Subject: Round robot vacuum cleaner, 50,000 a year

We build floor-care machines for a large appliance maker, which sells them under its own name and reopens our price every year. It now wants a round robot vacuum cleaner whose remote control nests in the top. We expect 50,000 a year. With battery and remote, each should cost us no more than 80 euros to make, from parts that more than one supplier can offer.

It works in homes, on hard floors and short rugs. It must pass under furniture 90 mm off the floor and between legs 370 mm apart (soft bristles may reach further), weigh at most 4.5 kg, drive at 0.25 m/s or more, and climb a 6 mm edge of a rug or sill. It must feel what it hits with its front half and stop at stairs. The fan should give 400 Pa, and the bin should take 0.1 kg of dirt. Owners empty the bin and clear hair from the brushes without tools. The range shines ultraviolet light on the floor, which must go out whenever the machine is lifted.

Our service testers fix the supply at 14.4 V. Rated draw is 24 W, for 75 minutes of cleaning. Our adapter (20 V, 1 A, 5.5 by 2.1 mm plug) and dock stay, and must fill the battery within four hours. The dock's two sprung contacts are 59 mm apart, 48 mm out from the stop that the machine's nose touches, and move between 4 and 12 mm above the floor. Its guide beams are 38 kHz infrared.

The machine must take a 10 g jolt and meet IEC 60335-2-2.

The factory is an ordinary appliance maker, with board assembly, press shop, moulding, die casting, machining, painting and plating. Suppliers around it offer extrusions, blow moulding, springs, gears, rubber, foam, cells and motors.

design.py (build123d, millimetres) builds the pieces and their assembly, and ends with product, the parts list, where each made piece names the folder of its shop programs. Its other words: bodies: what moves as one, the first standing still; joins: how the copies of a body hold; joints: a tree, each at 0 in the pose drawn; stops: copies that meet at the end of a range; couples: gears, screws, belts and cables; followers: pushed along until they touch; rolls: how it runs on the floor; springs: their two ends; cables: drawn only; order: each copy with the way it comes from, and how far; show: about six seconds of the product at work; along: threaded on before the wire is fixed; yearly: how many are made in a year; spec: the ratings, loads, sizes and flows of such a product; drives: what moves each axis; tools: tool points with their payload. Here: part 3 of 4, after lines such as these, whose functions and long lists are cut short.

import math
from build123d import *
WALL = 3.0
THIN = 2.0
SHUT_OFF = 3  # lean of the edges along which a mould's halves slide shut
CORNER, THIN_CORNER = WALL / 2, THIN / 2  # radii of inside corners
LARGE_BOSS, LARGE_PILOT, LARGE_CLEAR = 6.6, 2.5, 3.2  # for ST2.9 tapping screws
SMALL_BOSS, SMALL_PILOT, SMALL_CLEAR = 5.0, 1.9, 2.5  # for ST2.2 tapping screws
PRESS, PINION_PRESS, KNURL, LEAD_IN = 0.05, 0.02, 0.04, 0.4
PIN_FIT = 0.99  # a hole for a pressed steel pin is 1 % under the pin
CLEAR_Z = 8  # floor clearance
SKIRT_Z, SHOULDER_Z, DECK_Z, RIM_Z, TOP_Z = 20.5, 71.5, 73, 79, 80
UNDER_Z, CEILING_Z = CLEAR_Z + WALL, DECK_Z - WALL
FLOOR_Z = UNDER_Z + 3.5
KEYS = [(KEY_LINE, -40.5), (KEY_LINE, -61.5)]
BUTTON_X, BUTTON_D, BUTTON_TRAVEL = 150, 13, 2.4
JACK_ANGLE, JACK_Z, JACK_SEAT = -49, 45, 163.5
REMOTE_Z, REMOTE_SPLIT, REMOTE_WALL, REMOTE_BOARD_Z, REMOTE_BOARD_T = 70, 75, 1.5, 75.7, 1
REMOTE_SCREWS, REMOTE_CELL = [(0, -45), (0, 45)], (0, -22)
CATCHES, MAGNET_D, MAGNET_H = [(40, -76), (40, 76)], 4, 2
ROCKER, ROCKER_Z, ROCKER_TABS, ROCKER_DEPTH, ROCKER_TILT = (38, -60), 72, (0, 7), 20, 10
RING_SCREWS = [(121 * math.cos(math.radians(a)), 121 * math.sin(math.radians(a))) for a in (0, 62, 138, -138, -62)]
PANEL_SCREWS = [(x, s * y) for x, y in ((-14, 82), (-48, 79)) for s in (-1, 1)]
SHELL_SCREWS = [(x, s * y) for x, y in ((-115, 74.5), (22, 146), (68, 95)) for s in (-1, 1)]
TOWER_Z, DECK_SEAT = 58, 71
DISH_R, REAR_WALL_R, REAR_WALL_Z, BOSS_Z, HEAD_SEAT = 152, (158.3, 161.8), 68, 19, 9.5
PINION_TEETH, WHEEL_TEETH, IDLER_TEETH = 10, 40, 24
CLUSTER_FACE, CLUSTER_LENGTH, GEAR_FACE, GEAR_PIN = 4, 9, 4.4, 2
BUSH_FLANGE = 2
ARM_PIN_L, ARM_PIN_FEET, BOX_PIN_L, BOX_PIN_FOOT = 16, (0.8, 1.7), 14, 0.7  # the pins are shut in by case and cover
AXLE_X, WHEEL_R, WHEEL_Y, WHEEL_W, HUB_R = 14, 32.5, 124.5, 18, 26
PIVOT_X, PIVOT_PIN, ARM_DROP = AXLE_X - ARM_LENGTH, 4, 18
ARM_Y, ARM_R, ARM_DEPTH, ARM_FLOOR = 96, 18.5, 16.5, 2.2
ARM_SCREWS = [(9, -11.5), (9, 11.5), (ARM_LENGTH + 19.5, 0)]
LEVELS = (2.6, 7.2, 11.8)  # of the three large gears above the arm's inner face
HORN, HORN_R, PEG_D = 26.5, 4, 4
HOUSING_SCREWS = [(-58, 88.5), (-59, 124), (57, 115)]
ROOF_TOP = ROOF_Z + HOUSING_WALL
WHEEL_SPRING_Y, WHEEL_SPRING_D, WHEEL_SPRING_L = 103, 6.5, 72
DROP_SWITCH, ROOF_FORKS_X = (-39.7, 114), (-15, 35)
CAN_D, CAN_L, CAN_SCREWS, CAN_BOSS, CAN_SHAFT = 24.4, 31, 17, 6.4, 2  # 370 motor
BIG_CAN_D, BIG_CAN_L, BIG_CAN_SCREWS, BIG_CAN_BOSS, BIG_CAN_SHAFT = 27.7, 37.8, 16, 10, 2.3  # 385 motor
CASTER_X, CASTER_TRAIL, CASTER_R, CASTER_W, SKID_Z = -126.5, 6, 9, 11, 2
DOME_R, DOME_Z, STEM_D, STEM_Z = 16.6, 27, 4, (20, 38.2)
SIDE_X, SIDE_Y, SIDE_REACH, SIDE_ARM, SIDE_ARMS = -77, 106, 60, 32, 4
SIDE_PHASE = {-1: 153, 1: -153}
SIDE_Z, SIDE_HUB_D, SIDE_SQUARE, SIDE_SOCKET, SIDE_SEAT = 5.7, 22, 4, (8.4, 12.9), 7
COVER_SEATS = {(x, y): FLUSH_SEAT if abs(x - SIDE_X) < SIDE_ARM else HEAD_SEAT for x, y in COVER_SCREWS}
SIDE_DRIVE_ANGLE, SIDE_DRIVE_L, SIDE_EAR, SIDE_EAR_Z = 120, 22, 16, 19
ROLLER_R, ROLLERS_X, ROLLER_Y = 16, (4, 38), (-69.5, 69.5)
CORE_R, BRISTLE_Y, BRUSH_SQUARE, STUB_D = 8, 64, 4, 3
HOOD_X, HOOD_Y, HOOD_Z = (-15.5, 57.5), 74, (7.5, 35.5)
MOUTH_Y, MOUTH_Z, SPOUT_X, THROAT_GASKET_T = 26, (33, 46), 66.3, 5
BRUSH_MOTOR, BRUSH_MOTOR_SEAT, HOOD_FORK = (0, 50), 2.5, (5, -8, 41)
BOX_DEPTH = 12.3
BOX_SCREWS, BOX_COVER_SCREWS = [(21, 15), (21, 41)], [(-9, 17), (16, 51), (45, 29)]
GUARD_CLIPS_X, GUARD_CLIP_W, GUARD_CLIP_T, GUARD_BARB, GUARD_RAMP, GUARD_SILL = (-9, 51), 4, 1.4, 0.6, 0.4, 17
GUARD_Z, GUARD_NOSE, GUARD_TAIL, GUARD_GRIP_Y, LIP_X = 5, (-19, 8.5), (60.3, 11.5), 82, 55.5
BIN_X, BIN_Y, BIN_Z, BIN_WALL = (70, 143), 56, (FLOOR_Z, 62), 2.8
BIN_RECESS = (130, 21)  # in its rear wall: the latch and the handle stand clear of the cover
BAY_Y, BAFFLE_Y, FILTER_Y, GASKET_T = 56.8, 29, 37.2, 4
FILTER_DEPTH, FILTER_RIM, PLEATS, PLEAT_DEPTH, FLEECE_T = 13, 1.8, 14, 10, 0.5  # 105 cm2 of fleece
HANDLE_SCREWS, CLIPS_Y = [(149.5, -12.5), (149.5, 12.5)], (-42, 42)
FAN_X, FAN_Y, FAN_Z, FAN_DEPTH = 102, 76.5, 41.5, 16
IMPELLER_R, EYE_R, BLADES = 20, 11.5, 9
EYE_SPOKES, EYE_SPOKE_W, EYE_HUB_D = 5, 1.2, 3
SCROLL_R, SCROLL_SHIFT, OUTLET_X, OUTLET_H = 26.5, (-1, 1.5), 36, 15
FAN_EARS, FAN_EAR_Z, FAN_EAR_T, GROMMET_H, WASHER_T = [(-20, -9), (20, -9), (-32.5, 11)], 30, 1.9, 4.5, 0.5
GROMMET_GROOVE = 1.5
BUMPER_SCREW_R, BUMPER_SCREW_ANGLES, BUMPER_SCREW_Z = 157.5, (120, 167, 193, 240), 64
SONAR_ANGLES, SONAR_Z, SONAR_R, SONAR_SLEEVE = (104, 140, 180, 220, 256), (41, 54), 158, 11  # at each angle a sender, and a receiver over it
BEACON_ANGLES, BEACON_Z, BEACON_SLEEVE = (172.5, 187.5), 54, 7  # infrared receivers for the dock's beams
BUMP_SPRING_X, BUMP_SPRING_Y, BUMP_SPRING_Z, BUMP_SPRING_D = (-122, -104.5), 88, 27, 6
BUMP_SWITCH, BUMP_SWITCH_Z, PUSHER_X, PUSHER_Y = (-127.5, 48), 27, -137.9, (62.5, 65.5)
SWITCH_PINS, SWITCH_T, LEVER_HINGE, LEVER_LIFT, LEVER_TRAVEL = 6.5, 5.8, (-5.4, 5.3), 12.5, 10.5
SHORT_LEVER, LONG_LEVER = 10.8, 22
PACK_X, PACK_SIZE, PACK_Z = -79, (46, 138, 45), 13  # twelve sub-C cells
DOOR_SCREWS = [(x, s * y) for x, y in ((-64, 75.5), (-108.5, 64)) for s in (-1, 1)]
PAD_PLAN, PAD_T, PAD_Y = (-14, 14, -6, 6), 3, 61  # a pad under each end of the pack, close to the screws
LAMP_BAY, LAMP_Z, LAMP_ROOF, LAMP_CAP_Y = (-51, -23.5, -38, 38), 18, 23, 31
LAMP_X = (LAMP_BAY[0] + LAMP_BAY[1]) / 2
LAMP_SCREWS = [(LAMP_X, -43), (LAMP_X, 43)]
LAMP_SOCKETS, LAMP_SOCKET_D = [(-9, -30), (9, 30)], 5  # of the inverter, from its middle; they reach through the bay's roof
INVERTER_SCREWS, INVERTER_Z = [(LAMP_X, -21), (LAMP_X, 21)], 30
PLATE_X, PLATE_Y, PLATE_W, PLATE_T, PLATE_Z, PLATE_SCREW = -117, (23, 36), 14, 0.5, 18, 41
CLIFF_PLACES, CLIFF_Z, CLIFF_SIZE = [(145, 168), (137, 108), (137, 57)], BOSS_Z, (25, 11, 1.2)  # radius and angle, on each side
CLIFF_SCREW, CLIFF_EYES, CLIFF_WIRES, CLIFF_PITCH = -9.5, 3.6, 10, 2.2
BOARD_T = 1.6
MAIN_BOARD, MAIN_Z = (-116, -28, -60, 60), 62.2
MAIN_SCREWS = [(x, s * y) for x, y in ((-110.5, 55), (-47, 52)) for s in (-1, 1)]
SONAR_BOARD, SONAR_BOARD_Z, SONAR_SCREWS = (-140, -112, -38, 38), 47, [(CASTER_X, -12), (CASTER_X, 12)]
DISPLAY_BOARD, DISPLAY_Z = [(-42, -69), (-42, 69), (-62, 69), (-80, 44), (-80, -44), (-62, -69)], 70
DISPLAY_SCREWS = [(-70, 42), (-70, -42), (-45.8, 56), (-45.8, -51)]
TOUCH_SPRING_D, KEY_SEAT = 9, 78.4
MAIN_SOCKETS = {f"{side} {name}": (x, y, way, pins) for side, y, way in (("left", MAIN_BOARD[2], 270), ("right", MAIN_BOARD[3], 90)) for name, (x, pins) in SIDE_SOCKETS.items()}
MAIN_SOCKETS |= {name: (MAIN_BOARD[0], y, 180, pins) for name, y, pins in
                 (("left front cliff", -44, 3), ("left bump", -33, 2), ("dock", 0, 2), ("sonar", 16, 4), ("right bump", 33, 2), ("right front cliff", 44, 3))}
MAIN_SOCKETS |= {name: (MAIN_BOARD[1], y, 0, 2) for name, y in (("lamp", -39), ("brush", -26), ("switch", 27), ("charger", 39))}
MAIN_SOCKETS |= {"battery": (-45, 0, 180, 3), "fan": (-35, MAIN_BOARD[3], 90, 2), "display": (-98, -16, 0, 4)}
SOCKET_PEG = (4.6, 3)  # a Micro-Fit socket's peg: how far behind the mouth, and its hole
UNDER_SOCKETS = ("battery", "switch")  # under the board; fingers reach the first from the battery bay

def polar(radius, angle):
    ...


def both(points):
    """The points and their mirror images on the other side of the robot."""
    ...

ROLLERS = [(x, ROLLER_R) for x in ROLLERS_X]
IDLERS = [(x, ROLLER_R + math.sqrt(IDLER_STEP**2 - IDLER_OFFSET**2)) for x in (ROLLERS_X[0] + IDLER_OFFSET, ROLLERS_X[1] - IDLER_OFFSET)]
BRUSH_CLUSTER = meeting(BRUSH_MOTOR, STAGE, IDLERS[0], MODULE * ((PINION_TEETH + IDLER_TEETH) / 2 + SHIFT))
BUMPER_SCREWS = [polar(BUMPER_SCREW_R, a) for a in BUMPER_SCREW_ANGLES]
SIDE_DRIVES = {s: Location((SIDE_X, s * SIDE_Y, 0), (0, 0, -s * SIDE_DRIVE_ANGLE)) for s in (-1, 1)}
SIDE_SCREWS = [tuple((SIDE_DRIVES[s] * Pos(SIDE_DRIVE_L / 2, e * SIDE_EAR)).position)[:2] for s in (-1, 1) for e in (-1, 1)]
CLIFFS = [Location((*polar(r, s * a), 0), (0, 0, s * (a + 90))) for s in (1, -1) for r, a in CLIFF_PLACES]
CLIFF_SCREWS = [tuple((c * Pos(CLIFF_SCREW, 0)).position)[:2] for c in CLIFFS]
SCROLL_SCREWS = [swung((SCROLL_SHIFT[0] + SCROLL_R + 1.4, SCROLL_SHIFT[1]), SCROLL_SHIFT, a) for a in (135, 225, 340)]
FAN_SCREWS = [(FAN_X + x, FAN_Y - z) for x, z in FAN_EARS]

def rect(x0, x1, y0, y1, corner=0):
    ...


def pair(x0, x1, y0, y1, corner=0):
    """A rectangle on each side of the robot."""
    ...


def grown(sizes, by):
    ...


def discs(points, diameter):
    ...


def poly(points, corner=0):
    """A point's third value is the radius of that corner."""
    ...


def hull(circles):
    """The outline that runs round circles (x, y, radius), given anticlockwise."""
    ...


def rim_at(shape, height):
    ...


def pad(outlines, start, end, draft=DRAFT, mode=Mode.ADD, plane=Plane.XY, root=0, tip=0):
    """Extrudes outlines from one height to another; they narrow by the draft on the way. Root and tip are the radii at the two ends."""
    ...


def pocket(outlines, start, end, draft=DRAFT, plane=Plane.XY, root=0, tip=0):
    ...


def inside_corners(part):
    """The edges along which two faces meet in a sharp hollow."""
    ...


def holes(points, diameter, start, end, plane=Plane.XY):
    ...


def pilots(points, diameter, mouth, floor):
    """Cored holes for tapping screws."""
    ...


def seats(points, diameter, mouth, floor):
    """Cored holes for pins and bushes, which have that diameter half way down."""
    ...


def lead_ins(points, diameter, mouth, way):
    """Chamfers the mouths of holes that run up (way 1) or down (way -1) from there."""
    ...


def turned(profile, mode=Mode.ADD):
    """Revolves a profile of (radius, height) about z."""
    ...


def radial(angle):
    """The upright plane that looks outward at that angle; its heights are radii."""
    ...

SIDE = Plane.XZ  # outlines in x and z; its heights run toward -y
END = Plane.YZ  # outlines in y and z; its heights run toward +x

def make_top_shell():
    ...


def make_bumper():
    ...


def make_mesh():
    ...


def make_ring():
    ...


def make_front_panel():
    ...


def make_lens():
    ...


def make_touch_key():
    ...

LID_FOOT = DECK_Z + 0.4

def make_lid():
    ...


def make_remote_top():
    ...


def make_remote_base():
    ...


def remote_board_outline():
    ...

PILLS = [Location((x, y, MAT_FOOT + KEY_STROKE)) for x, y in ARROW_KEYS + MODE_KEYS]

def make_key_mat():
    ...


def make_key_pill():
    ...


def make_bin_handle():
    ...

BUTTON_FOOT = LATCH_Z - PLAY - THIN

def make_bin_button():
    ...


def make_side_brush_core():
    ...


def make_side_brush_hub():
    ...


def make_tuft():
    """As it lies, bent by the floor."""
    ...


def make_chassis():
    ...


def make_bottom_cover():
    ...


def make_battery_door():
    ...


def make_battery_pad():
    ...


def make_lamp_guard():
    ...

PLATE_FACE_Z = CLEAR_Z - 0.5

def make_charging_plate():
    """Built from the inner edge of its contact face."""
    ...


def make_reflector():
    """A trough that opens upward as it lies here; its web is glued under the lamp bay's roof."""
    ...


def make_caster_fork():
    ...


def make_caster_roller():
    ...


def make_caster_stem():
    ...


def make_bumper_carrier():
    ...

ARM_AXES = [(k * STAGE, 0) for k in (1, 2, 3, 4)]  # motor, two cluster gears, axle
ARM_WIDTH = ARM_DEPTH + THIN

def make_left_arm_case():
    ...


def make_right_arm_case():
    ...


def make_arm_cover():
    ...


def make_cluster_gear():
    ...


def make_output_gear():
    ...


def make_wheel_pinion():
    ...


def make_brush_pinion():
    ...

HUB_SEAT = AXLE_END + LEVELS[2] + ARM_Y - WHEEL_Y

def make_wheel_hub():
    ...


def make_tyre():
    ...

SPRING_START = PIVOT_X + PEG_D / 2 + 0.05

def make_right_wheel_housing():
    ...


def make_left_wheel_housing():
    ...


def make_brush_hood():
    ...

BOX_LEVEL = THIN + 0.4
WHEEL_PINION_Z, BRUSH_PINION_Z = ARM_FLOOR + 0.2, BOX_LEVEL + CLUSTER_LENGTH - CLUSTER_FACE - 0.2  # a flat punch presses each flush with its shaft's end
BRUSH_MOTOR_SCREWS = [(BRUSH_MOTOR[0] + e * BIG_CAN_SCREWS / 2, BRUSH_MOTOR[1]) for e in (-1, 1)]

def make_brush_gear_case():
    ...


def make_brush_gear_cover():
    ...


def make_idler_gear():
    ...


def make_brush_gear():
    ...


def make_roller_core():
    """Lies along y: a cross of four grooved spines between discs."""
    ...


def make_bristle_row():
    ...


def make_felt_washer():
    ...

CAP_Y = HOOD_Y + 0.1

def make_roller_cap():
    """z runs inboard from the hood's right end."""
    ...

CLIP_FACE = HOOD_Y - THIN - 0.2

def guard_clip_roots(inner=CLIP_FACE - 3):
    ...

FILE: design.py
def barb_shafts():
    """Windows under the clips' barbs."""
    return [shaft for x in GUARD_CLIPS_X for shaft in pair(x - GUARD_CLIP_W / 2 - 0.3, x + GUARD_CLIP_W / 2 + 0.3, CLIP_FACE - 0.1, HOOD_Y + 0.2)]


def make_brush_guard():
    low, high, (nose_x, nose_z), (tail_x, tail_z) = GUARD_Z, HOOD_Z[0], GUARD_NOSE, GUARD_TAIL
    lip, heel = HOOD_X[0] - 0.5, HOOD_X[1] + 0.5
    nose = [(lip, high), (lip - 0.1, nose_z + 2), (nose_x + 0.1, nose_z + 2), (nose_x, nose_z), (HOOD_X[0], low)]
    tail = [(HOOD_X[1] - 0.5, low), (tail_x, high - 0.2), (tail_x, high), (tail_x - 0.1, tail_z), (heel + 0.1, tail_z), (heel, high)]
    tip, top = CLIP_FACE + 0.1 + GUARD_BARB, GUARD_SILL + 2.2
    clip = [(CLIP_FACE - GUARD_CLIP_T - 0.1, high), (CLIP_FACE - 0.1, high), (CLIP_FACE, GUARD_SILL - 0.05), (tip, GUARD_SILL + GUARD_RAMP), (tip, GUARD_SILL + 0.9), (CLIP_FACE - 0.2, top), (CLIP_FACE - GUARD_CLIP_T + 0.2, top)]
    with BuildPart() as clips:  # ramped both ways: a finger under the grip pulls the guard off, one end first
        pad([poly([(s * y, z) for y, z in clip]) for s in (-1, 1)], HOOD_X[0], HOOD_X[1], 0, plane=END)
        pad(guard_clip_roots(), high, top, SHUT_OFF, Mode.INTERSECT)
    with BuildPart() as guard:  # its nose and tail are ramps, which lift the module over a sill either way; their ribs keep it from bowing off the clips
        pad(poly(nose + tail), 0.2 - HOOD_Y, HOOD_Y - 0.2, 0, plane=SIDE)
        pad(rect(ROLLERS_X[0] - 4, ROLLERS_X[1] + 4, HOOD_Y - 4, GUARD_GRIP_Y, 3), low, high, 0)  # the grip
        pocket(rect(HOOD_X[0] + 5, HOOD_X[1] - 5, -BRISTLE_Y - 1.5, BRISTLE_Y + 1.5, 1), low, high, 0)
        pad(rect(ROLLERS_X[0], ROLLERS_X[1], CAP_Y + THIN + 0.05, CAP_Y + 4.2), high, ROLLER_R - 3)  # holds the cap in
        pocket(rect(LIP_X - 0.8, LIP_X + 0.8, -BRISTLE_Y, BRISTLE_Y), low, low + 1.5, 0)
        pocket(barb_shafts(), low, high, 0)
        add(clips.part)
    return guard.part


def make_floor_lip():
    with BuildPart() as lip:
        pad(rect(0.5, GUARD_Z + 1.5, 0.2 - BRISTLE_Y, BRISTLE_Y - 0.2), 0, 1.5, 0)
    return lip.part


def make_throat_gasket():  # soft open-cell PU foam (3 kPa at 25 %), faced with PTFE slip film toward the bin, so that the brush module slides on it
    mouth = (-MOUTH_Y, MOUTH_Y, *MOUTH_Z)
    with BuildPart() as gasket:
        pad(rect(*grown(mouth, 5), 4), 0, THROAT_GASKET_T, 0)
        pocket(rect(*grown(mouth, -0.5), 2), 0, THROAT_GASKET_T, 0)
    return gasket.part


# Bin
BIN_FLOOR = BIN_Z[0] + BIN_WALL
FILTER = (BIN_X[0] + BIN_WALL + 0.8, BIN_X[1] - BIN_WALL - 0.8, BIN_FLOOR, BIN_Z[1] - 2.8)
CLIP_Z, HOOK_W, SHELF_X = BIN_Z[1] - 11, 6.2, BUTTON_X + 7


def bin_plan(grow):
    (front, rear), (recess_x, recess_y) = BIN_X, BIN_RECESS
    side = [(front, BIN_Y), (rear, BIN_Y), (rear, recess_y), (recess_x, recess_y)]
    with BuildSketch() as plan:
        add(poly(side + [(x, -y) for x, y in side[::-1]], 5))
        if grow:
            offset(amount=grow)
    return plan.sketch


def make_bin():
    low, high = BIN_Z
    with BuildPart() as tub:
        pad(bin_plan(0), high, low)
        pad(rect(BIN_RECESS[0] - 2, SHELF_X, -BIN_RECESS[1] - 2, BIN_RECESS[1] + 2, 3), high, high - WALL, 0)  # shelf for the handle
        fillet(rim_at(inside_corners(tub.part), high - WALL), CORNER)
        pocket(bin_plan(-BIN_WALL), high, BIN_FLOOR, tip=BIN_WALL / 2)
        pad(rect(BIN_X[0] + 1, BIN_X[1] - 1, BAFFLE_Y - 1, BAFFLE_Y + 1), low + 1, high - 14)  # parts the coarse chamber from the fine one
        fillet(inside_corners(tub.part).filter_by(lambda edge: abs(edge.center().Y - BAFFLE_Y) < 1.1 and edge.center().Z < high - 15), THIN_CORNER)
        pad([rect(x0, x1, FILTER_Y - 2.4, FILTER_Y) for x0, x1 in ((BIN_X[0] + 1, BIN_X[0] + 7.5), (BIN_X[1] - 7.5, BIN_X[1] - 1))], low + 1, high - 7)  # press the filter on its gasket
        pad(discs([(BUTTON_X, 0)], 4.2), high, high + 6)  # guides the button's spring
        pad(pair(BUTTON_X - 1, BUTTON_X + 1, 4.6, 7.6), high, BUTTON_FOOT - BUTTON_TRAVEL, 0)  # stop the button
        pad([rect(x - 1.5, x + 1.5, y - 4, y + 4) for x in BIN_X for y in CLIPS_Y], high, CLIP_Z)  # ledges for the cover's clips
        holes(HANDLE_SCREWS, LARGE_CLEAR, high - WALL, high)
        pocket(rect(-MOUTH_Y, MOUTH_Y, *MOUTH_Z, 2), BIN_X[0] - 0.5, BIN_X[0] + BIN_WALL + 0.6, 2, END)
        pocket(discs([(FAN_X, FAN_Z)], 2 * EYE_R), -BIN_Y - 0.5, BIN_WALL + 0.6 - BIN_Y, 2, SIDE)
    return tub.part


def make_bin_cover():
    high, clips = BIN_Z[1], [(x, out, y) for x, out in zip(BIN_X, (-1, 1)) for y in CLIPS_Y]
    hook = [(1.85, high), (3.05, high), (2.85, CLIP_Z - 3), (1.85, CLIP_Z - 3), (0.75, CLIP_Z - 1), (0.75, CLIP_Z - 0.7), (1.7, CLIP_Z + 0.25)]
    with BuildPart() as hooks:  # ramped both ways, so that the cover pulls straight off by hand
        pad([poly([(x + out * a, z) for a, z in hook]) for x, out in zip(BIN_X, (-1, 1))], -BIN_Y, BIN_Y, 0, plane=SIDE)
        pad([rect(BIN_X[0] - 5, BIN_X[1] + 5, y - HOOK_W / 2, y + HOOK_W / 2) for y in CLIPS_Y], high, CLIP_Z - 3, SHUT_OFF, Mode.INTERSECT)
    with BuildPart() as cover:
        pad([bin_plan(0)] + pair(BIN_X[1] - 3, BIN_X[1] + 7, 27, 35, 2), high, high + THIN, 0)  # with two tabs for the thumbs
        pad(bin_plan(-BIN_WALL - 0.2), high, high - 2.5, 0)
        pocket([bin_plan(-BIN_WALL - 1.6)] + [rect(*BIN_X, y - 4.3, y + 4.3) for y in CLIPS_Y], high - 2.5, high, 0)
        pad([rect(x - out, x + out * 3.05, y - 5.5, y + 5.5) for x, out, y in clips], high, high + THIN, 0)
        pocket([rect(x, x + out * 1.85, y - 3.5, y + 3.5) for x, out, y in clips], high, high + THIN, 0)
        add(hooks.part)
        pad([rect(x - 3, x + 3, FILTER_Y - 2.2, FILTER_Y) for x in (BIN_X[0] + 18, BIN_X[1] - 18)], high, high - 4)  # press the filter's top on its gasket
        pad([rect(x - 2.95, x + 2.95, FILTER_Y - 2.15, FILTER_Y - 0.05) for x in (BIN_X[0] + 18, BIN_X[1] - 18)], high - 4, high - 5.5, 25)
    return cover.part


def make_filter_frame():
    x0, x1, z0, z1 = FILTER
    with BuildPart() as frame:
        pad(rect(*FILTER, CORNER), 0, FILTER_DEPTH)
        pocket(rect(*grown(FILTER, 0.1 - FILTER_RIM), 0.5), FILTER_DEPTH, THIN)
        pocket([rect(x0 + 5.5, x1 - 5.5, a, b, 1) for a, b in ((z0 + 5.5, (z0 + z1) / 2 - 1), ((z0 + z1) / 2 + 1, z1 - 5.5))], 0, THIN, 0)
    return frame.part


def make_filter_cloth():
    """The pleats stand upright, so that dust falls out of them; their edges are potted in the frame."""
    x0, x1, z0, z1 = grown(FILTER, -FILTER_RIM - 0.05)
    folds = [(x0 + (x1 - x0) * k / (2 * PLEATS), PLEAT_DEPTH * (k % 2)) for k in range(2 * PLEATS + 1)]
    rise = FLEECE_T * math.dist(folds[0], folds[1]) / (folds[1][0] - x0)
    with BuildPart() as cloth:
        pad(poly([(x, z - rise / 2 + FLEECE_T) for x, z in folds] + [(x, z + rise / 2 + FLEECE_T) for x, z in folds[::-1]]), -z0, -z1, 0, plane=SIDE)
        pad(rect(*FILTER), 0, PLEAT_DEPTH + 2 * FLEECE_T, 0, Mode.INTERSECT)
    return cloth.part


def make_filter_gasket():
    with BuildPart() as gasket:  # seals the filter to the bin's wall, round the fan's port
        pad(rect(*grown(FILTER, -0.8), 2), 0, GASKET_T, 0)
        pocket(rect(*grown(FILTER, -6), 1), 0, GASKET_T, 0)
    return gasket.part


# Fan. Its pieces lie with the motor's face at the origin and z toward the inlet.
def scroll_plan(grow):
    """The volute, off the impeller's centre, and its outlet."""
    top = SCROLL_SHIFT[1] + SCROLL_R
    return [discs([SCROLL_SHIFT], 2 * (SCROLL_R + grow)), rect(SCROLL_SHIFT[0] + 4, OUTLET_X + (3 if grow < 0 else 0), top - OUTLET_H - 4.5 - grow, top - 0.5 + grow)]

def make_fan_scroll():
    level, half, (ear_x, ear_z) = FAN_EAR_Z - FAN_Z, FAN_EAR_T / 2, FAN_EARS[2]
    with BuildPart() as front_ear:
        pad(rect(ear_x - 5.6, -20, level - half, level + half), 0, FAN_DEPTH)
        pocket(poly([(-27, -1), (-29, ear_z - 4.4), (-45, ear_z - 4.4), (-45, -1)]), 0, 20, 0, SIDE)
    with BuildPart() as scroll:
        pad(scroll_plan(0.15) + [discs(SCROLL_SCREWS, SMALL_BOSS + 1.5)], 0, FAN_DEPTH)
        pad([rect(x - 5.5, x + 5.5, level - half, level + half) for x, _ in FAN_EARS[:2]], 0, -15)
        pad([rect(x - 5.5, x + 5.5, level - half, level + 6) for x, _ in FAN_EARS[:2]], 0, THIN)
        add(front_ear.part)
        pocket(scroll_plan(-THIN), FAN_DEPTH, THIN, tip=THIN_CORNER)
        for x, z in FAN_EARS:
            pocket(hull([(x, z, 3), (x, z + math.copysign(9, z), 3.15)]), -level - 2, -level + 2, 0, SIDE)
        holes([(0, 0)], CAN_BOSS + 0.1, 0, THIN)
        holes([(e * CAN_SCREWS / 2, 0) for e in (-1, 1)], LARGE_CLEAR, 0, THIN)
        pilots(SCROLL_SCREWS, SMALL_PILOT, FAN_DEPTH, FAN_DEPTH - 10)
    return scroll.part


def make_fan_inlet():
    with BuildPart() as inlet:
        pad(scroll_plan(0) + [discs(SCROLL_SCREWS, SMALL_BOSS + 1.4)], FAN_DEPTH, FAN_DEPTH + THIN, 0)
        pad(discs([(0, 0)], 2 * EYE_R - 1), FAN_DEPTH, FAN_DEPTH - 1.5, 0)  # dips into the impeller's eye
        turned([(0, FAN_DEPTH - 1.5), (EYE_R - 1.7, FAN_DEPTH - 1.5), (EYE_R - 1.6, FAN_DEPTH + 0.8), (EYE_R - 0.5, FAN_DEPTH + THIN), (0, FAN_DEPTH + THIN)], Mode.SUBTRACT)
        spokes = [Rot(0, 0, 360 * k / EYE_SPOKES) * rect(0, EYE_R - 0.8, -EYE_SPOKE_W / 2, EYE_SPOKE_W / 2) for k in range(EYE_SPOKES)]
        pad(spokes + [discs([(0, 0)], EYE_HUB_D)], FAN_DEPTH - 1.5, FAN_DEPTH + THIN - 0.6)  # keep fingers off the blades while the bin is out
        holes(SCROLL_SCREWS, SMALL_CLEAR, FAN_DEPTH, FAN_DEPTH + THIN)
    return inlet.part


BLADE_Z, FAN_SHAFT_L = (6.3, 13.6), 9.5


def make_impeller():
    with BuildSketch() as blade:  # leans back from the way it turns
        with BuildLine():
            ThreePointArc(polar(9, 0), polar(15, 32), polar(IMPELLER_R - 0.3, 48))
            ThreePointArc(polar(8.4, 12), polar(14.6, 39.5), polar(IMPELLER_R - 0.9, 53))
            Line(polar(9, 0), polar(8.4, 12))
            Line(polar(IMPELLER_R - 0.3, 48), polar(IMPELLER_R - 0.9, 53))
        make_face()
    with BuildPart() as impeller:
        turned([(0, 4.9), (IMPELLER_R, 4.9), (IMPELLER_R, BLADE_Z[0]), (4.5, BLADE_Z[0]), (2.9, 7.6), (2.4, FAN_SHAFT_L + 1.2), (0, FAN_SHAFT_L + 1.2)])
        pad([Rot(0, 0, 360 * k / BLADES) * blade.sketch for k in range(BLADES)], *BLADE_Z)
        seats([(0, 0)], CAN_SHAFT * PIN_FIT, 4.9, FAN_SHAFT_L)  # blind: the shaft's end sets its height
        lead_ins([(0, 0)], CAN_SHAFT, 4.9, 1)
    return impeller.part


def make_impeller_shroud():
    low = BLADE_Z[1]
    with BuildPart() as shroud:
        turned([(EYE_R, low), (IMPELLER_R + 0.1, low), (IMPELLER_R + 0.1, low - 0.8), (IMPELLER_R + 1.1, low - 0.8), (IMPELLER_R + 1.1, low + 1.2), (EYE_R + 1.2, low + 1.2), (EYE_R + 1.2, low + 1.9), (EYE_R, low + 1.9)])
    return shroud.part


def make_fan_gasket():
    with BuildPart() as gasket:
        pad(discs([(0, 0)], 2 * EYE_R + 15), 0, GASKET_T, 0)
        holes([(0, 0)], 2 * EYE_R + 2, 0, GASKET_T)
    return gasket.part


# Boards
def board(outline, screws, hole, thick=BOARD_T):
    with BuildPart() as laminate:
        pad(outline, 0, thick, 0)
        if screws:
            holes(screws, hole, 0, thick)
    return laminate.part


def make_main_board():
    pegs = [(x - polar(SOCKET_PEG[0], way)[0], y) for x, y, way, _ in map(MAIN_SOCKETS.get, UNDER_SOCKETS)]
    return board(rect(*MAIN_BOARD) - discs(pegs, SOCKET_PEG[1]), MAIN_SCREWS, LARGE_CLEAR)


def make_display_board():
    return board(poly(DISPLAY_BOARD), DISPLAY_SCREWS, SMALL_CLEAR)


def make_sonar_board():
    return board(rect(*SONAR_BOARD), SONAR_SCREWS, SMALL_CLEAR)


CLIFF_BOARD = (-CLIFF_SIZE[0] / 2, CLIFF_SIZE[0] / 2, -CLIFF_SIZE[1] / 2, CLIFF_SIZE[1] / 2)


def make_cliff_board():
    return board(rect(*CLIFF_BOARD), [(CLIFF_SCREW, 0)], SMALL_CLEAR, CLIFF_SIZE[2])


def make_remote_board():
    return board(poly(remote_board_outline()), [], 0, REMOTE_BOARD_T)


# Springs: outer diameter, wire, active coils, free length and fitted length
SPRINGS = {
    "wheel": (WHEEL_SPRING_D, 0.9, 54, 50, WHEEL_SPRING_L),  # both lengths are over the coils; the hooks reach beyond them, round the arm's peg and the housing's post
    "bumper": (BUMP_SPRING_D, 0.4, 14, 25, BUMP_SPRING_X[1] - BUMP_SPRING_X[0]),
    "button": (6, 0.5, 8, 19, RIM_Z - THIN - BIN_Z[1]),
    "touch": (TOUCH_SPRING_D, 0.5, 4, 10, KEY_SEAT - DISPLAY_Z - BOARD_T),
}
WHEEL_SPRING_HOOK, WHEEL_SPRING_TENSION = 4.4, 5  # each hook's inside length, and the newtons wound in; the robot's weight holds the arms on their upper stops


def coil(name):
    outer, wire, _, _, fitted = SPRINGS[name]
    with BuildPart() as spring:
        turned([(outer / 2 - wire, 0), (outer / 2, 0), (outer / 2, fitted), (outer / 2 - wire, fitted)])
    return spring.part


def make_wheel_spring():
    return coil("wheel")


def make_bumper_spring():
    return coil("bumper")


def make_button_spring():
    return coil("button")


def make_touch_spring():
    return coil("touch")


# Bought parts
def screw(diameter, length, head, high, point):
    with BuildPart() as part:
        turned([(0, -length), (diameter * (0.1 if point else 0.4), -length), (diameter / 2, (0.8 if point else 0.12) * diameter - length), (diameter / 2, 0), (head / 2, 0), (head / 2, 0.55 * high), (0.32 * head, high), (0, high)])
        pocket([rect(-0.27 * head, 0.27 * head, -0.3, 0.3), rect(-0.3, 0.3, -0.27 * head, 0.27 * head)], high, 0.5 * high, 0)
    return part.part


def sleeve(bore, outside, length):
    with BuildPart() as part:
        turned([(bore / 2, 0), (outside / 2 - 0.2, 0), (outside / 2, 0.2), (outside / 2, length - 0.2), (outside / 2 - 0.2, length), (bore / 2, length)])
    return part.part


def flanged_bush(bore, outside, length, flange):
    with BuildPart() as part:  # the flange is at the top
        turned([(bore / 2 + 0.3, 0), (outside / 2 - 0.3, 0), (outside / 2, 0.3), (outside / 2, length - BUSH_FLANGE), (flange / 2, length - BUSH_FLANGE), (flange / 2, length), (bore / 2, length), (bore / 2, 0.3)])
    return part.part


def dowel(diameter, length):
    return sleeve(0, diameter, length)


def can_motor(diameter, length, boss, shaft, screws, thread, tabs=90, encoder=False):
    with BuildPart() as motor:
        pad(discs([(0, 0)], diameter), 0, 5.5 - length, 0)
        fillet(motor.edges().group_by(Axis.Z)[-1], 0.9)
        pad(discs([(0, 0)], diameter - 1), 5.5 - length, -length, 0)  # end cap
        pad(discs([(0, 0)], boss), 0, 2, 0)
        pad([Rot(0, 0, tabs + a) * rect(diameter / 3 - 0.2, diameter / 3 + 0.2, -1.3, 1.3) for a in (0, 180)], -length, -length - (2 if encoder else 5), 0)  # terminals
        if encoder:
            pad(discs([(0, 0)], diameter - 1), -length - 2, -length - 3, 0)  # Hall board, magnet disc and socket
            pad([discs([(0, 0)], 13), rect(-10.7, -7.2, -4.5, 4.5)], -length - 3, -length - 6.5, 0)
        else:
            pad(discs([(0, 0)], boss), -length, -length - 2.5, 0)
        holes([(0, 0)], shaft + 0.04, -3, 2)
        holes([(e * screws / 2, 0) for e in (-1, 1)], thread, -thread - 0.5, 0)
    return motor.part


def motor_shaft(diameter, reach, knurl=0):
    with BuildPart() as shaft:
        turned([(0, -2.9), (diameter / 2, -2.9), (diameter / 2, reach - 0.2), (diameter / 2 - 0.2, reach), (0, reach)])
        if knurl:
            pad(discs([(0, 0)], diameter + knurl), ARM_FLOOR, reach - 1, 0)
    return shaft.part


def make_side_drive():
    with BuildPart() as drive:
        pad(hull([(0, 0, 11.5), (SIDE_DRIVE_L, 0, 12.2)]), FLOOR_Z + 0.5, 24, 0)  # flat gearbox
        pad(hull([(SIDE_DRIVE_L / 2, e * SIDE_EAR, 3.4) for e in (-1, 1)]), SIDE_EAR_Z, SIDE_EAR_Z + THIN, 0)
        pad(discs([(0, 0)], 9.6), SIDE_SOCKET[1] + 0.5, FLOOR_Z + 0.5, 0)
        pad(discs([(SIDE_DRIVE_L, 0)], CAN_D), 24, 44, 0)
        pad([rect(SIDE_DRIVE_L + e * 8 - 0.2, SIDE_DRIVE_L + e * 8 + 0.2, -1.3, 1.3) for e in (-1, 1)] + [discs([(SIDE_DRIVE_L, 0)], 6)], 44, 47, 0)
        holes([(0, 0)], 6.05, CLEAR_Z, 20)
        holes([(SIDE_DRIVE_L / 2, e * SIDE_EAR) for e in (-1, 1)], LARGE_CLEAR, SIDE_EAR_Z, 24)
    return drive.part


def make_side_shaft():
    with BuildPart() as shaft:
        pad(discs([(0, 0)], 6), SIDE_SOCKET[1] + 0.2, 19.9, 0)
        pad(rect(*grown((0, 0, 0, 0), SIDE_SQUARE / 2)), SIDE_SOCKET[0], SIDE_SOCKET[1] + 0.2, 0)
        holes([(0, 0)], 2, SIDE_SOCKET[0], SIDE_SOCKET[0] + 6.2)
    return shaft.part


def make_battery():
    across, along, high = PACK_SIZE
    with BuildPart() as pack:
        pad(rect(-across / 2, across / 2, -along / 2, along / 2, 11), 0, high, 0)
        chamfer(pack.edges().filter_by(Plane.XY), 1)
    return pack.part


def make_lamp():
    with BuildPart() as lamp:  # glass tube between silicone caps
        half = [(5, LAMP_CAP_Y + 4), (5, LAMP_CAP_Y - 4), (3, LAMP_CAP_Y - 4)]
        turned([(0, LAMP_CAP_Y + 4)] + half + [(r, -z) for r, z in half[::-1]] + [(0, -LAMP_CAP_Y - 4)])
    return lamp.part


def make_inverter():
    with BuildPart() as module:
        pad([rect(-6, 6, -27, 27, 1)] + [hull([(x / 3, y - math.copysign(5, y), 3), (x, y, 3)]) for x, y in LAMP_SOCKETS], 0, 1.6, 0)
        pad(discs(LAMP_SOCKETS, LAMP_SOCKET_D), 0, LAMP_ROOF - INVERTER_Z, 0)  # shrouded sockets for the lamp's plugs
        holes(LAMP_SOCKETS, LAMP_SOCKET_D - 2, LAMP_ROOF - INVERTER_Z, -2)
        pad(rect(-5.5, 5.5, -16, 16, 1), 1.6, 10, 0)
        holes([(0, y) for _, y in INVERTER_SCREWS], SMALL_CLEAR, 0, 1.6)
    return module.part


def make_transducer():
    groove = SONAR_SLEEVE / 2
    with BuildPart() as part:  # a 10 mm can in a grooved rubber sleeve
        turned([(0, -3.3), (6.6, -3.3), (6.6, -1.3), (groove, -1.3), (groove, 1.3), (6.6, 1.3), (6.6, 2.7), (5, 2.7), (5, 3.4), (0, 3.4)])
        pad(discs([(-2.5, 0), (2.5, 0)], 0.8), -3.3, -6, 0)
        pocket(rect(-1.2, 1.2, groove, 8), -4, 4, 0)
    return part.part


def make_beacon_receiver():
    groove = BEACON_SLEEVE / 2
    with BuildPart() as part:  # its lens looks out of a grooved rubber sleeve
        turned([(0, -3.3), (4.6, -3.3), (4.6, -1.3), (groove, -1.3), (groove, 1.3), (4.6, 1.3), (4.6, 2.7), (2, 2.7), (1.2, 3.4), (0, 3.4)])
        pad(discs([(x, 0) for x in (-2.5, 0, 2.5)], 0.8), -3.3, -6, 0)
        pocket(rect(-1.2, 1.2, groove, 8), -4, 4, 0)
    return part.part


def make_switch_case():
    with BuildPart() as case:
        pad(rect(-6.4, 6.4, -1.5, 5), 0, SWITCH_T, 0)
        pad([rect(x - 0.25, x + 0.25, -5, -1.5) for x in (-5.08, 0, 5.08)], SWITCH_T / 2 - 0.6, SWITCH_T / 2 + 0.6, 0)
        holes([(e * SWITCH_PINS / 2, 0) for e in (-1, 1)], 2, 0, SWITCH_T)
        holes([LEVER_HINGE], 1.3, 1.2, SWITCH_T - 1.2)
    return case.part


def make_switch_lever(length):
    with BuildPart() as lever:
        pad([discs([LEVER_HINGE], 1.2), Location(LEVER_HINGE, LEVER_LIFT) * rect(0, length, -0.15, 0.15)], 1.3, SWITCH_T - 1.3, 0)
    return lever.part


def make_rocker_switch():
    with BuildPart() as switch:
        pad(rect(-10.5, 10.5, -7.5, 7.5, 1), 0, 2, 0)
        pad(rect(-9.45, 9.45, -6.35, 6.35), 0, -12.5, 0)
        pad(poly([(-9.4, -0.8), (-10.15, -2.9), (-9.4, -8.1), (9.4, -8.1), (10.15, -2.9), (9.4, -0.8)]), -2.9, 2.9, 0, plane=SIDE)  # snap wedges
        pad([rect(x - 0.4, x + 0.4, -2.4, 2.4) for x in ROCKER_TABS], -12.5, -ROCKER_DEPTH, 0)
        pocket(rect(-8.45, 8.45, -5.65, 5.65), 2, -4.6, 0)
        holes([(0, 1)], 1.3, -6.1, 6.1, SIDE)
    return switch.part


def make_rocker():
    with BuildSketch() as side:
        Circle(8.3)
        Polygon((0, 1.3), (-8.3, 2.8), (-8.3, -2), (8.3, -2), (8.3, 2.8), align=None, mode=Mode.INTERSECT)
    with BuildPart() as rocker:
        pad(Location((0, 1), -ROCKER_TILT) * side.sketch, -5.5, 5.5, 0, plane=SIDE)
        pad(discs([(0, 1)], 1.2), -6.05, 6.05, 0, plane=SIDE)
    return rocker.part


def make_jack():
    with BuildPart() as jack:  # barrel socket 5.5 x 2.1
        turned([(0, -13), (3.25, -13), (3.25, -8), (4, -8), (4, 0), (5, 0), (5, 1.4), (4.4, 2), (2.9, 2), (2.9, -7), (1, -7), (1, 0), (0, 0)])
    return jack.part


def make_jack_nut():
    with BuildPart() as nut:
        with BuildSketch():
            RegularPolygon(6.5, 6, major_radius=False)
            Circle(4, mode=Mode.SUBTRACT)
        extrude(amount=4)
    return nut.part


def make_grommet():
    flange = (GROMMET_H - GROMMET_GROOVE) / 2
    with BuildPart() as grommet:
        for foot in (0, -GROMMET_GROOVE - flange):
            pad(discs([(0, 0)], 9), foot, foot + flange, 0)
        fillet(grommet.edges(), 0.6)
        pad(discs([(0, 0)], 6), 0, -GROMMET_GROOVE, 0)
        holes([(0, 0)], 4, flange, flange - GROMMET_H)
        fillet(grommet.edges().filter_by(GeomType.CIRCLE).filter_by(lambda edge: edge.radius < 2.1), 0.3)
    return grommet.part


# Places
def at(x, y, z, axis=(0, 0, 1), along=(1, 0, 0)):
    return Plane((x, y, z), x_dir=along, z_dir=axis).location


def spot(place, x=0, y=0, z=0):
    return tuple(round(v, 2) for v in (place * Pos(x, y, z)).position)


def meshed(phase, count, centre, mate_count, mate):
    """How a gear must stand to mesh with one that stands at that phase."""
    toward = math.degrees(math.atan2(mate[1] - centre[1], mate[0] - centre[0]))
    return toward + 180 + 180 / mate_count - (phase - toward) * count / mate_count


def gear_at(centre, height, phase):
    return Location((*centre, height), (0, 0, phase))


SIDES = {-1: "left", 1: "right"}
UP, DOWN, LEFT, RIGHT, AHEAD, BACK = (0, 0, 1), (0, 0, -1), (0, -1, 0), (0, 1, 0), (-1, 0, 0), (1, 0, 0)
ARMS = {s: at(PIVOT_X, s * ARM_Y, WHEEL_R, (0, s, 0)) for s in SIDES}
ARM_PHASES = [0]
for here, there in zip(ARM_AXES, ARM_AXES[1:]):
    ARM_PHASES.append(meshed(ARM_PHASES[-1], PINION_TEETH, here, WHEEL_TEETH, there))
WHEELS = [arm * gear_at(ARM_AXES[3], WHEEL_Y - ARM_Y, ARM_PHASES[3]) for arm in ARMS.values()]
WHEEL_MOTORS = [arm * gear_at(ARM_AXES[0], 0, 90 * s) for s, arm in ARMS.items()]
BOX = at(0, -HOOD_Y, 0, LEFT)
CAP = at(0, CAP_Y, 0, LEFT)
FAN = at(FAN_X, FAN_Y, FAN_Z, LEFT)
IDLER_PHASES = [meshed(0, IDLER_TEETH, ROLLERS[0], IDLER_TEETH, IDLERS[0])]
IDLER_PHASES.append(meshed(IDLER_PHASES[0], IDLER_TEETH, IDLERS[0], IDLER_TEETH, IDLERS[1]))
ROLLER_PHASES = [0, meshed(IDLER_PHASES[1], IDLER_TEETH, IDLERS[1], IDLER_TEETH, ROLLERS[1])]
CLUSTER_PHASE = meshed(IDLER_PHASES[0], IDLER_TEETH, IDLERS[0], PINION_TEETH, BRUSH_CLUSTER)
PINION_PHASE = meshed(CLUSTER_PHASE, WHEEL_TEETH, BRUSH_CLUSTER, PINION_TEETH, BRUSH_MOTOR)
CORES = [Location((x, 0, z), (0, -phase, 0)) for (x, z), phase in zip(ROLLERS, ROLLER_PHASES)]
SIDE_HUBS = [Location((SIDE_X, s * SIDE_Y, 0), (0, 0, SIDE_PHASE[s])) for s in SIDES]
SONARS = [radial(a).location * Pos(0, z, SONAR_R) for z in SONAR_Z for a in SONAR_ANGLES]
BEACONS = [radial(a).location * Pos(0, BEACON_Z, SONAR_R) for a in BEACON_ANGLES]
JACK = radial(JACK_ANGLE).location * Pos(0, JACK_Z, JACK_SEAT)
PLATES = [Location((PLATE_X, s * PLATE_Y[0], PLATE_FACE_Z), (0, 0, 90 - 90 * s)) for s in SIDES]
SWITCHES = [at(x, s * y, z + SWITCH_T * (s * tip < 0), (0, 0, s * tip), (0, s * tip, 0)) for (x, y), z, tip in ((BUMP_SWITCH, BUMP_SWITCH_Z, 1), (DROP_SWITCH, ROOF_TOP, -1)) for s in SIDES]


def from_above(points, z):
    return [at(x, y, z) for x, y in points]


def from_below(points, z):
    return [at(x, y, z, DOWN) for x, y in points]


SCREWS = {
    "Large screw": {
        "shell": from_below(SHELL_SCREWS, TOWER_Z - WALL),
        "housing": from_above(both(HOUSING_SCREWS), WHEEL_R + WALL),
        "side drive": from_above(SIDE_SCREWS, SIDE_EAR_Z + THIN),
        "door": from_below(DOOR_SCREWS, HEAD_SEAT),
        "wheel": [wheel * Pos(0, 0, HUB_SEAT + THIN) for wheel in WHEELS],
        "handle": from_below(HANDLE_SCREWS, BIN_Z[1] - WALL),
        "main board": from_above(MAIN_SCREWS, MAIN_Z + BOARD_T),
    },
    "Small screw": {
        "ring": from_below(RING_SCREWS, DECK_SEAT),
        "panel": from_below(PANEL_SCREWS, DECK_SEAT),
        "display": from_below(DISPLAY_SCREWS, DISPLAY_Z),
        "cliff": from_above(CLIFF_SCREWS, CLIFF_Z + CLIFF_SIZE[2]),
        "sonar": from_above(SONAR_SCREWS, SONAR_BOARD_Z + BOARD_T),
        "plate": from_above(both([(PLATE_X, PLATE_SCREW)]), PLATE_Z + PLATE_T),
        "lamp": from_below(LAMP_SCREWS, HEAD_SEAT),
        "bottom": [at(x, y, seat, DOWN) for (x, y), seat in COVER_SEATS.items()],
        "inverter": from_above(INVERTER_SCREWS, INVERTER_Z + 1.6),
        "left arm": [ARMS[-1] * Pos(x, y, ARM_WIDTH) for x, y in ARM_SCREWS],
        "right arm": [ARMS[1] * Pos(x, y, ARM_WIDTH) for x, y in ARM_SCREWS],
        "gear case": [BOX * Pos(x, y, THIN) for x, y in BOX_SCREWS],
        "gear cover": [BOX * Pos(x, y, BOX_DEPTH + THIN) for x, y in BOX_COVER_SCREWS],
        "scroll": [FAN * Pos(x, y, FAN_DEPTH + THIN) for x, y in SCROLL_SCREWS],
        "bumper": from_below(BUMPER_SCREWS, BUMPER_SCREW_Z - THIN),
        "remote": from_below(REMOTE_SCREWS, REMOTE_Z + 2),
    },
}


def copies(piece, *numbers):
    return [f"{piece}-{n}" for n in numbers or (1,)]


def screws(use):
    """The names of the screws that serve one use."""
    for piece, uses in SCREWS.items():
        names = [u for u, places in uses.items() for _ in places]
        if use in uses:
            return [f"{piece}-{n}" for n, u in enumerate(names, 1) if u == use]


if __name__ == "__main__":
    large_screw, small_screw, long_screw = screw(2.9, 9.5, 5.5, 2.4, True), screw(2.2, 6.5, 4.2, 1.8, True), screw(2.9, 13, 5.5, 2.4, True)
    motor_screw, big_motor_screw, hub_screw = screw(3, 5, 5.6, 2.4, False), screw(2.5, 5, 5, 2.1, False), screw(2, 6, 4, 1.6, False)
    cluster, idler, brush_gear, output_gear, wheel_pinion = make_cluster_gear(), make_idler_gear(), make_brush_gear(), make_output_gear(), make_wheel_pinion()
    arm_cover, wheel_hub, tyre, core, row, felt = make_arm_cover(), make_wheel_hub(), make_tyre(), make_roller_core(), make_bristle_row(), make_felt_washer()
    side_drive, side_shaft, side_core, side_hub, tuft = make_side_drive(), make_side_shaft(), make_side_brush_core(), make_side_brush_hub(), make_tuft()
    key, plate, cliff_board, transducer, grommet = make_touch_key(), make_charging_plate(), make_cliff_board(), make_transducer(), make_grommet()
    switch_case, switch_lever, bump_lever, beacon, pill = make_switch_case(), make_switch_lever(SHORT_LEVER), make_switch_lever(LONG_LEVER), make_beacon_receiver(), make_key_pill()
    wheel_motor, wheel_shaft = can_motor(CAN_D, CAN_L, CAN_BOSS, CAN_SHAFT, CAN_SCREWS, 3, encoder=True), motor_shaft(CAN_SHAFT, WHEEL_PINION_Z + GEAR_FACE, KNURL)
    assembly = Compound(children=[
        Location() * make_chassis(),  # Chassis-1
        Location() * make_bottom_cover(),  # Bottom cover-1
        Location() * make_top_shell(),  # Top shell-1
        Location() * make_ring(),  # Ring-1
        Location() * make_front_panel(),  # Front panel-1
        Location() * make_lens(),  # Lens-1
        *[Pos(x, y) * key for x, y in KEYS],  # Touch key
        *[Pos(x, y, DISPLAY_Z + BOARD_T) * make_touch_spring() for x, y in KEYS],  # Touch spring
        Location() * make_lid(),  # Lid-1
        *[Pos(x, y, z) * dowel(MAGNET_D, MAGNET_H) for z in (DECK_Z - MAGNET_H, LID_FOOT) for x, y in CATCHES],  # Magnet
        Location() * make_remote_base(),  # Remote base-1
        Location() * make_remote_top(),  # Remote top-1
        Location() * make_key_mat(),  # Key mat-1
        *[place * pill for place in PILLS],  # Key pill
        Pos(0, 0, REMOTE_BOARD_Z) * make_remote_board(),  # Remote board-1
        Location() * make_bumper(),  # Bumper-1
        Location() * make_mesh(),  # Mesh-1
        Location() * make_bumper_carrier(),  # Bumper carrier-1
        *[place * transducer for place in SONARS],  # Transducer
        *[place * beacon for place in BEACONS],  # Beacon receiver
        *[at(BUMP_SPRING_X[0], s * BUMP_SPRING_Y, BUMP_SPRING_Z, BACK, UP) * make_bumper_spring() for s in SIDES],  # Bumper spring
        *[place * make_switch_case() for place in SWITCHES[:2]],  # Bump switch
        *[place * bump_lever for place in SWITCHES[:2]],  # Bump switch lever
        *[place * switch_case for place in SWITCHES[2:]],  # Microswitch
        *[place * switch_lever for place in SWITCHES[2:]],  # Microswitch lever
        ARMS[-1] * make_left_arm_case(),  # Left arm case-1
        ARMS[1] * make_right_arm_case(),  # Right arm case-1
        *[arm * arm_cover for arm in ARMS.values()],  # Arm cover
        *[arm * Pos(0, 0, -3.5) * dowel(PIVOT_PIN, 28) for arm in ARMS.values()],  # Pivot pin
        *[place * wheel_motor for place in WHEEL_MOTORS],  # Wheel motor
        *[place * wheel_shaft for place in WHEEL_MOTORS],  # Wheel motor shaft
        *[arm * gear_at(ARM_AXES[0], WHEEL_PINION_Z, ARM_PHASES[0]) * wheel_pinion for arm in ARMS.values()],  # Wheel pinion
        *[arm * Pos(*axis, foot) * dowel(GEAR_PIN, ARM_PIN_L) for arm in ARMS.values() for axis, foot in zip(ARM_AXES[1:3], ARM_PIN_FEET)],  # Gear pin
        *[arm * gear_at(ARM_AXES[k], LEVELS[k - 1], ARM_PHASES[k]) * cluster for arm in ARMS.values() for k in (1, 2)],  # Cluster gear
        *[arm * gear_at(ARM_AXES[3], LEVELS[2], ARM_PHASES[3]) * output_gear for arm in ARMS.values()],  # Output gear
        *[arm * Pos(*ARM_AXES[3], LEVELS[1] - 4.7) * sleeve(4, 8, 4) for arm in ARMS.values()],  # Inner bush
        *[arm * Pos(*ARM_AXES[3], ARM_DEPTH) * flanged_bush(8, 12, 8, 16) for arm in ARMS.values()],  # Outer bush
        *[place * wheel_hub for place in WHEELS],  # Wheel hub
        *[place * tyre for place in WHEELS],  # Tyre
        Location() * make_left_wheel_housing(),  # Left wheel housing-1
        Location() * make_right_wheel_housing(),  # Right wheel housing-1
        *[at(SPRING_START, s * WHEEL_SPRING_Y, WHEEL_R + HORN, BACK, UP) * make_wheel_spring() for s in SIDES],  # Wheel spring
        Pos(CASTER_X, 0) * make_caster_fork(),  # Caster fork-1
        Pos(CASTER_X, 0, STEM_Z[0]) * make_caster_stem(),  # Caster stem-1
        at(CASTER_X + CASTER_TRAIL, 0, CASTER_R, LEFT) * make_caster_roller(),  # Caster roller-1
        at(CASTER_X + CASTER_TRAIL, 8, CASTER_R, LEFT) * dowel(STUB_D, 16),  # Axle pin-1
        *[place * side_drive for place in SIDE_DRIVES.values()],  # Side drive
        *[place * side_shaft for place in SIDE_HUBS],  # Side drive shaft
        *[place * side_core for place in SIDE_HUBS],  # Side brush core
        *[place * side_hub for place in SIDE_HUBS],  # Side brush hub
        *[place * Rot(0, 0, 360 * k / SIDE_ARMS) * tuft for place in SIDE_HUBS for k in range(SIDE_ARMS)],  # Tuft
        *[place * at(0, 0, SIDE_SEAT, DOWN) * hub_screw for place in SIDE_HUBS],  # Hub screw
        Location() * make_brush_hood(),  # Brush hood-1
        BOX * make_brush_gear_case(),  # Brush gear case-1
        BOX * make_brush_gear_cover(),  # Brush gear cover-1
        BOX * Pos(*BRUSH_MOTOR) * can_motor(BIG_CAN_D, BIG_CAN_L, BIG_CAN_BOSS, BIG_CAN_SHAFT, BIG_CAN_SCREWS, 2.5, tabs=0),  # Brush motor-1
        BOX * Pos(*BRUSH_MOTOR) * motor_shaft(BIG_CAN_SHAFT, BRUSH_PINION_Z + GEAR_FACE),  # Brush motor shaft-1
        *[BOX * Pos(x, y, BRUSH_MOTOR_SEAT) * big_motor_screw for x, y in BRUSH_MOTOR_SCREWS],  # Brush motor screw
        BOX * gear_at(BRUSH_MOTOR, BRUSH_PINION_Z, PINION_PHASE) * make_brush_pinion(),  # Brush pinion-1
        BOX * Pos(*BRUSH_CLUSTER, BOX_PIN_FOOT) * dowel(GEAR_PIN, BOX_PIN_L),  # Short gear pin-1
        BOX * gear_at(BRUSH_CLUSTER, BOX_LEVEL + CLUSTER_LENGTH, CLUSTER_PHASE) * Rot(180, 0, 0) * cluster,  # Cluster gear-5
        *[BOX * gear_at(centre, BOX_LEVEL, phase) * idler for centre, phase in zip(IDLERS, IDLER_PHASES)],  # Idler gear
        *[BOX * gear_at(centre, BOX_LEVEL, phase) * brush_gear for centre, phase in zip(ROLLERS, ROLLER_PHASES)],  # Brush gear
        *[BOX * at(*centre, THIN, DOWN) * flanged_bush(6, 10, 6, 14) for centre in ROLLERS],  # Drive bush
        *[place * core for place in CORES],  # Roller core
        *[place * Rot(0, angle, 0) * row for place in CORES for angle in range(0, 360, 90)],  # Bristle row
        *[at(x, ROLLER_Y[1] - 9.5, z, RIGHT) * dowel(STUB_D, 16) for x, z in ROLLERS],  # Axle pin
        *[at(x, ROLLER_Y[1], z, RIGHT) * felt for x, z in ROLLERS],  # Felt washer
        CAP * make_roller_cap(),  # Roller cap-1
        *[CAP * Pos(*centre, -0.7) * sleeve(STUB_D, 6, 4) for centre in ROLLERS],  # Cap bush
        Location() * make_brush_guard(),  # Brush guard-1
        at(LIP_X + 0.75, 0, 0, AHEAD, UP) * make_floor_lip(),  # Floor lip-1
        at(SPOUT_X + 0.2, 0, 0, BACK, RIGHT) * make_throat_gasket(),  # Throat gasket-1
        Location() * make_bin(),  # Bin-1
        Location() * make_bin_cover(),  # Bin cover-1
        Location() * make_bin_handle(),  # Bin handle-1
        Location() * make_bin_button(),  # Bin button-1
        Pos(BUTTON_X, 0, BIN_Z[1]) * make_button_spring(),  # Button spring-1
        at(0, FILTER_Y + FILTER_DEPTH, 0, LEFT) * make_filter_frame(),  # Filter frame-1
        at(0, FILTER_Y + FILTER_DEPTH - THIN, 0, LEFT) * make_filter_cloth(),  # Filter cloth-1
        at(0, FILTER_Y + FILTER_DEPTH + GASKET_T, 0, LEFT) * make_filter_gasket(),  # Filter gasket-1

        FAN * make_fan_scroll(),  # Fan scroll-1
        FAN * make_fan_inlet(),  # Fan inlet-1
        FAN * make_impeller(),  # Impeller-1
        FAN * make_impeller_shroud(),  # Impeller shroud-1
        FAN * can_motor(CAN_D, CAN_L, CAN_BOSS, CAN_SHAFT, CAN_SCREWS, 3),  # Fan motor-1
        FAN * motor_shaft(CAN_SHAFT, FAN_SHAFT_L),  # Fan motor shaft-1
        FAN * Pos(0, 0, FAN_DEPTH + THIN) * make_fan_gasket(),  # Fan gasket-1
        *[Pos(x, y, FAN_EAR_Z + GROMMET_GROOVE / 2) * grommet for x, y in FAN_SCREWS],  # Grommet
        *[Pos(x, y, FAN_EAR_Z - GROMMET_H / 2) * sleeve(3.1, 4, GROMMET_H) for x, y in FAN_SCREWS],  # Spacer
        *[Pos(x, y, FAN_EAR_Z + z) * sleeve(3.2, 7, WASHER_T) for z in (-GROMMET_H / 2 - WASHER_T, GROMMET_H / 2) for x, y in FAN_SCREWS],  # Washer
        *[Pos(x, y, FAN_EAR_Z + GROMMET_H / 2 + WASHER_T) * long_screw for x, y in FAN_SCREWS],  # Long screw
        *[place * Pos(e * CAN_SCREWS / 2, 0, THIN) * motor_screw for place in WHEEL_MOTORS + [FAN] for e in (-1, 1)],  # Motor screw
        Pos(PACK_X, 0, PACK_Z) * make_battery(),  # Battery-1
        Location() * make_battery_door(),  # Battery door-1
        *[Pos(PACK_X, s * PAD_Y, UNDER_Z) * make_battery_pad() for s in SIDES],  # Battery pad
        at(LAMP_X, 0, LAMP_Z, LEFT) * make_lamp(),  # UV lamp-1
        at(LAMP_X, 0, LAMP_ROOF, DOWN, RIGHT) * make_reflector(),  # Reflector-1
        Location() * make_lamp_guard(),  # Lamp guard-1
        Pos(LAMP_X, 0, INVERTER_Z) * make_inverter(),  # Inverter-1
        *[place * plate for place in PLATES],  # Charging plate
        JACK * make_jack(),  # Charging socket-1
        JACK * Pos(0, 0, -6.5) * make_jack_nut(),  # Socket nut-1
        Pos(*ROCKER, ROCKER_Z) * make_rocker_switch(),  # Main switch-1
        Pos(*ROCKER, ROCKER_Z) * make_rocker(),  # Main switch rocker-1
        Pos(0, 0, MAIN_Z) * make_main_board(),  # Main board-1
        Pos(0, 0, DISPLAY_Z) * make_display_board(),  # Display board-1
        Pos(0, 0, SONAR_BOARD_Z) * make_sonar_board(),  # Sonar board-1
        *[place * at(0, 0, CLIFF_Z + CLIFF_SIZE[2], DOWN) * cliff_board for place in CLIFFS],  # Cliff board
        *[place * large_screw for places in SCREWS["Large screw"].values() for place in places],  # Large screw
        *[place * small_screw for places in SCREWS["Small screw"].values() for place in places],  # Small screw
    ])


# The product
MATT, GLOSS, RIM, WHITE = "#1c1d1f plastic", "#2a2e35 plastic", "#33363b plastic", "#e8e6df plastic"
MADE = {
    ("PC-ABS", MATT): ["Chassis", "Bottom cover", "Bumper carrier", "Battery door", "Lamp guard", "Wheel hub", "Brush guard", "Roller cap", "Fan scroll", "Fan inlet", "Remote base", "Remote top"],
    ("PA6-GF30", MATT): ["Left arm case", "Right arm case", "Arm cover", "Left wheel housing", "Right wheel housing", "Brush gear case", "Brush gear cover", "Caster fork", "Roller core", "Side brush core"],
    ("PC-ABS", RIM): ["Top shell", "Bumper", "Bin handle", "Bin button"],
    ("PC-ABS", GLOSS): ["Front panel", "Lid", "Touch key"],
    ("PC-ABS", "#a4a5a9 plastic"): ["Ring"],
    ("PC-ABS", "#d9a40e plastic"): ["Brush hood"],
    ("PC-ABS", "#b3232b plastic"): ["Filter frame"],
    ("PC-ABS", WHITE): ["Impeller", "Impeller shroud"],
    ("PC", "#626c77 plastic"): ["Lens"],
    ("PC", "clear"): ["Bin", "Bin cover"],
    ("acetal (POM)", WHITE): ["Cluster gear", "Output gear", "Idler gear", "Brush gear", "Caster roller"],
    ("TPE", "black rubber"): ["Tyre", "Side brush hub"],
    ("silicone", "#5a5e66 plastic"): ["Key mat"],
    ("rubber NBR", "black rubber"): ["Floor lip"],
    ("foam", "black foam"): ["Throat gasket", "Fan gasket", "Filter gasket", "Battery pad"],
    ("felt", "white felt"): ["Felt washer"],
    ("steel DC01", "#141414 paint"): ["Mesh"],
    ("aluminium 1050-H14", "aluminium"): ["Reflector"],
    ("brass C260", "nickel"): ["Charging plate"],
    ("brass C360", "brass"): ["Wheel pinion", "Brush pinion"],
    ("cold-heading steel C10C", "zinc steel"): ["Caster stem"],
    ("spring steel", "steel"): ["Wheel spring", "Bumper spring", "Button spring", "Touch spring"],
    ("FR4", "green"): ["Main board", "Display board", "Sonar board", "Cliff board", "Remote board"],
}
STANDARD = {"Large screw": "TAPPING 2.9x9.5", "Long screw": "TAPPING 2.9x13", "Small screw": "TAPPING 2.2x6.5",
            "Motor screw": "ISO7045 M3x5", "Brush motor screw": "ISO7045 M2.5x5", "Hub screw": "ISO7045 M2x6",  # each with a nylon locking patch
            "Washer": "ISO7089 M3", "Pivot pin": "ISO2338 4x28", "Magnet": "MAGNET 4x2",
            "Charging socket": "JACK 5.5x2.1", "Socket nut": "ISO4035 M8x1"}
WHEEL_MOTOR = "brushed DC motor 370, 12 V 0.28 A, 6000 rpm, 3.3 mN m, with Hall encoder and knurled shaft"
BRUSH_MOTOR_NAME = "small brushed DC motor 385, 12 V, 9500 rpm"
FAN_MOTOR = "brushed DC motor 370, 12 V 0.89 A, 13000 rpm, 4.7 mN m, with knurled shaft"
SIDE_DRIVE = "side brush gear motor, 12 V 0.15 A, 150 rpm, flat spur gearbox 40:1"
MICROSWITCH = "lever microswitch 12.8 x 6.5 x 5.8, solder lugs, 30 V 1 A"
BUMP_MICROSWITCH = "lever microswitch 12.8 x 6.5 x 5.8, long lever, solder lugs, 30 V 1 A"
ROCKER_SWITCH = "rectangular rocker switch 21 x 15, cut-out 19.2 x 13, 1-pole, 10 A"


def unit(name, material, finish, grams, **more):
    return {"bought": name, "material": material, "finish": finish, "grams": grams, **more}


def face_threads(spacing, diameter, pitch):
    return [{"male": False, "d": diameter, "pitch": pitch, "from": [e * spacing / 2, 0, 0], "to": [e * spacing / 2, 0, -diameter - 0.5]} for e in (-1, 1)]


pieces = {name: {"folder": name.lower().replace(" ", "_"), "material": material, "finish": finish} for (material, finish), names in MADE.items() for name in names}
pieces["Mesh"]["flexible"] = True
pieces |= {name: {"bought": size} for name, size in STANDARD.items()}
pieces |= {name: unit(f"sintered bronze bush {size}", "sintered bronze", "bronze", grams) for name, size, grams in
           (("Inner bush", "4 x 8 x 4", 1), ("Outer bush", "8 x 12 x 8, flange 16 x 2", 4.4), ("Drive bush", "6 x 10 x 6, flange 14 x 2", 3), ("Cap bush", "3 x 6 x 4", 0.6))}
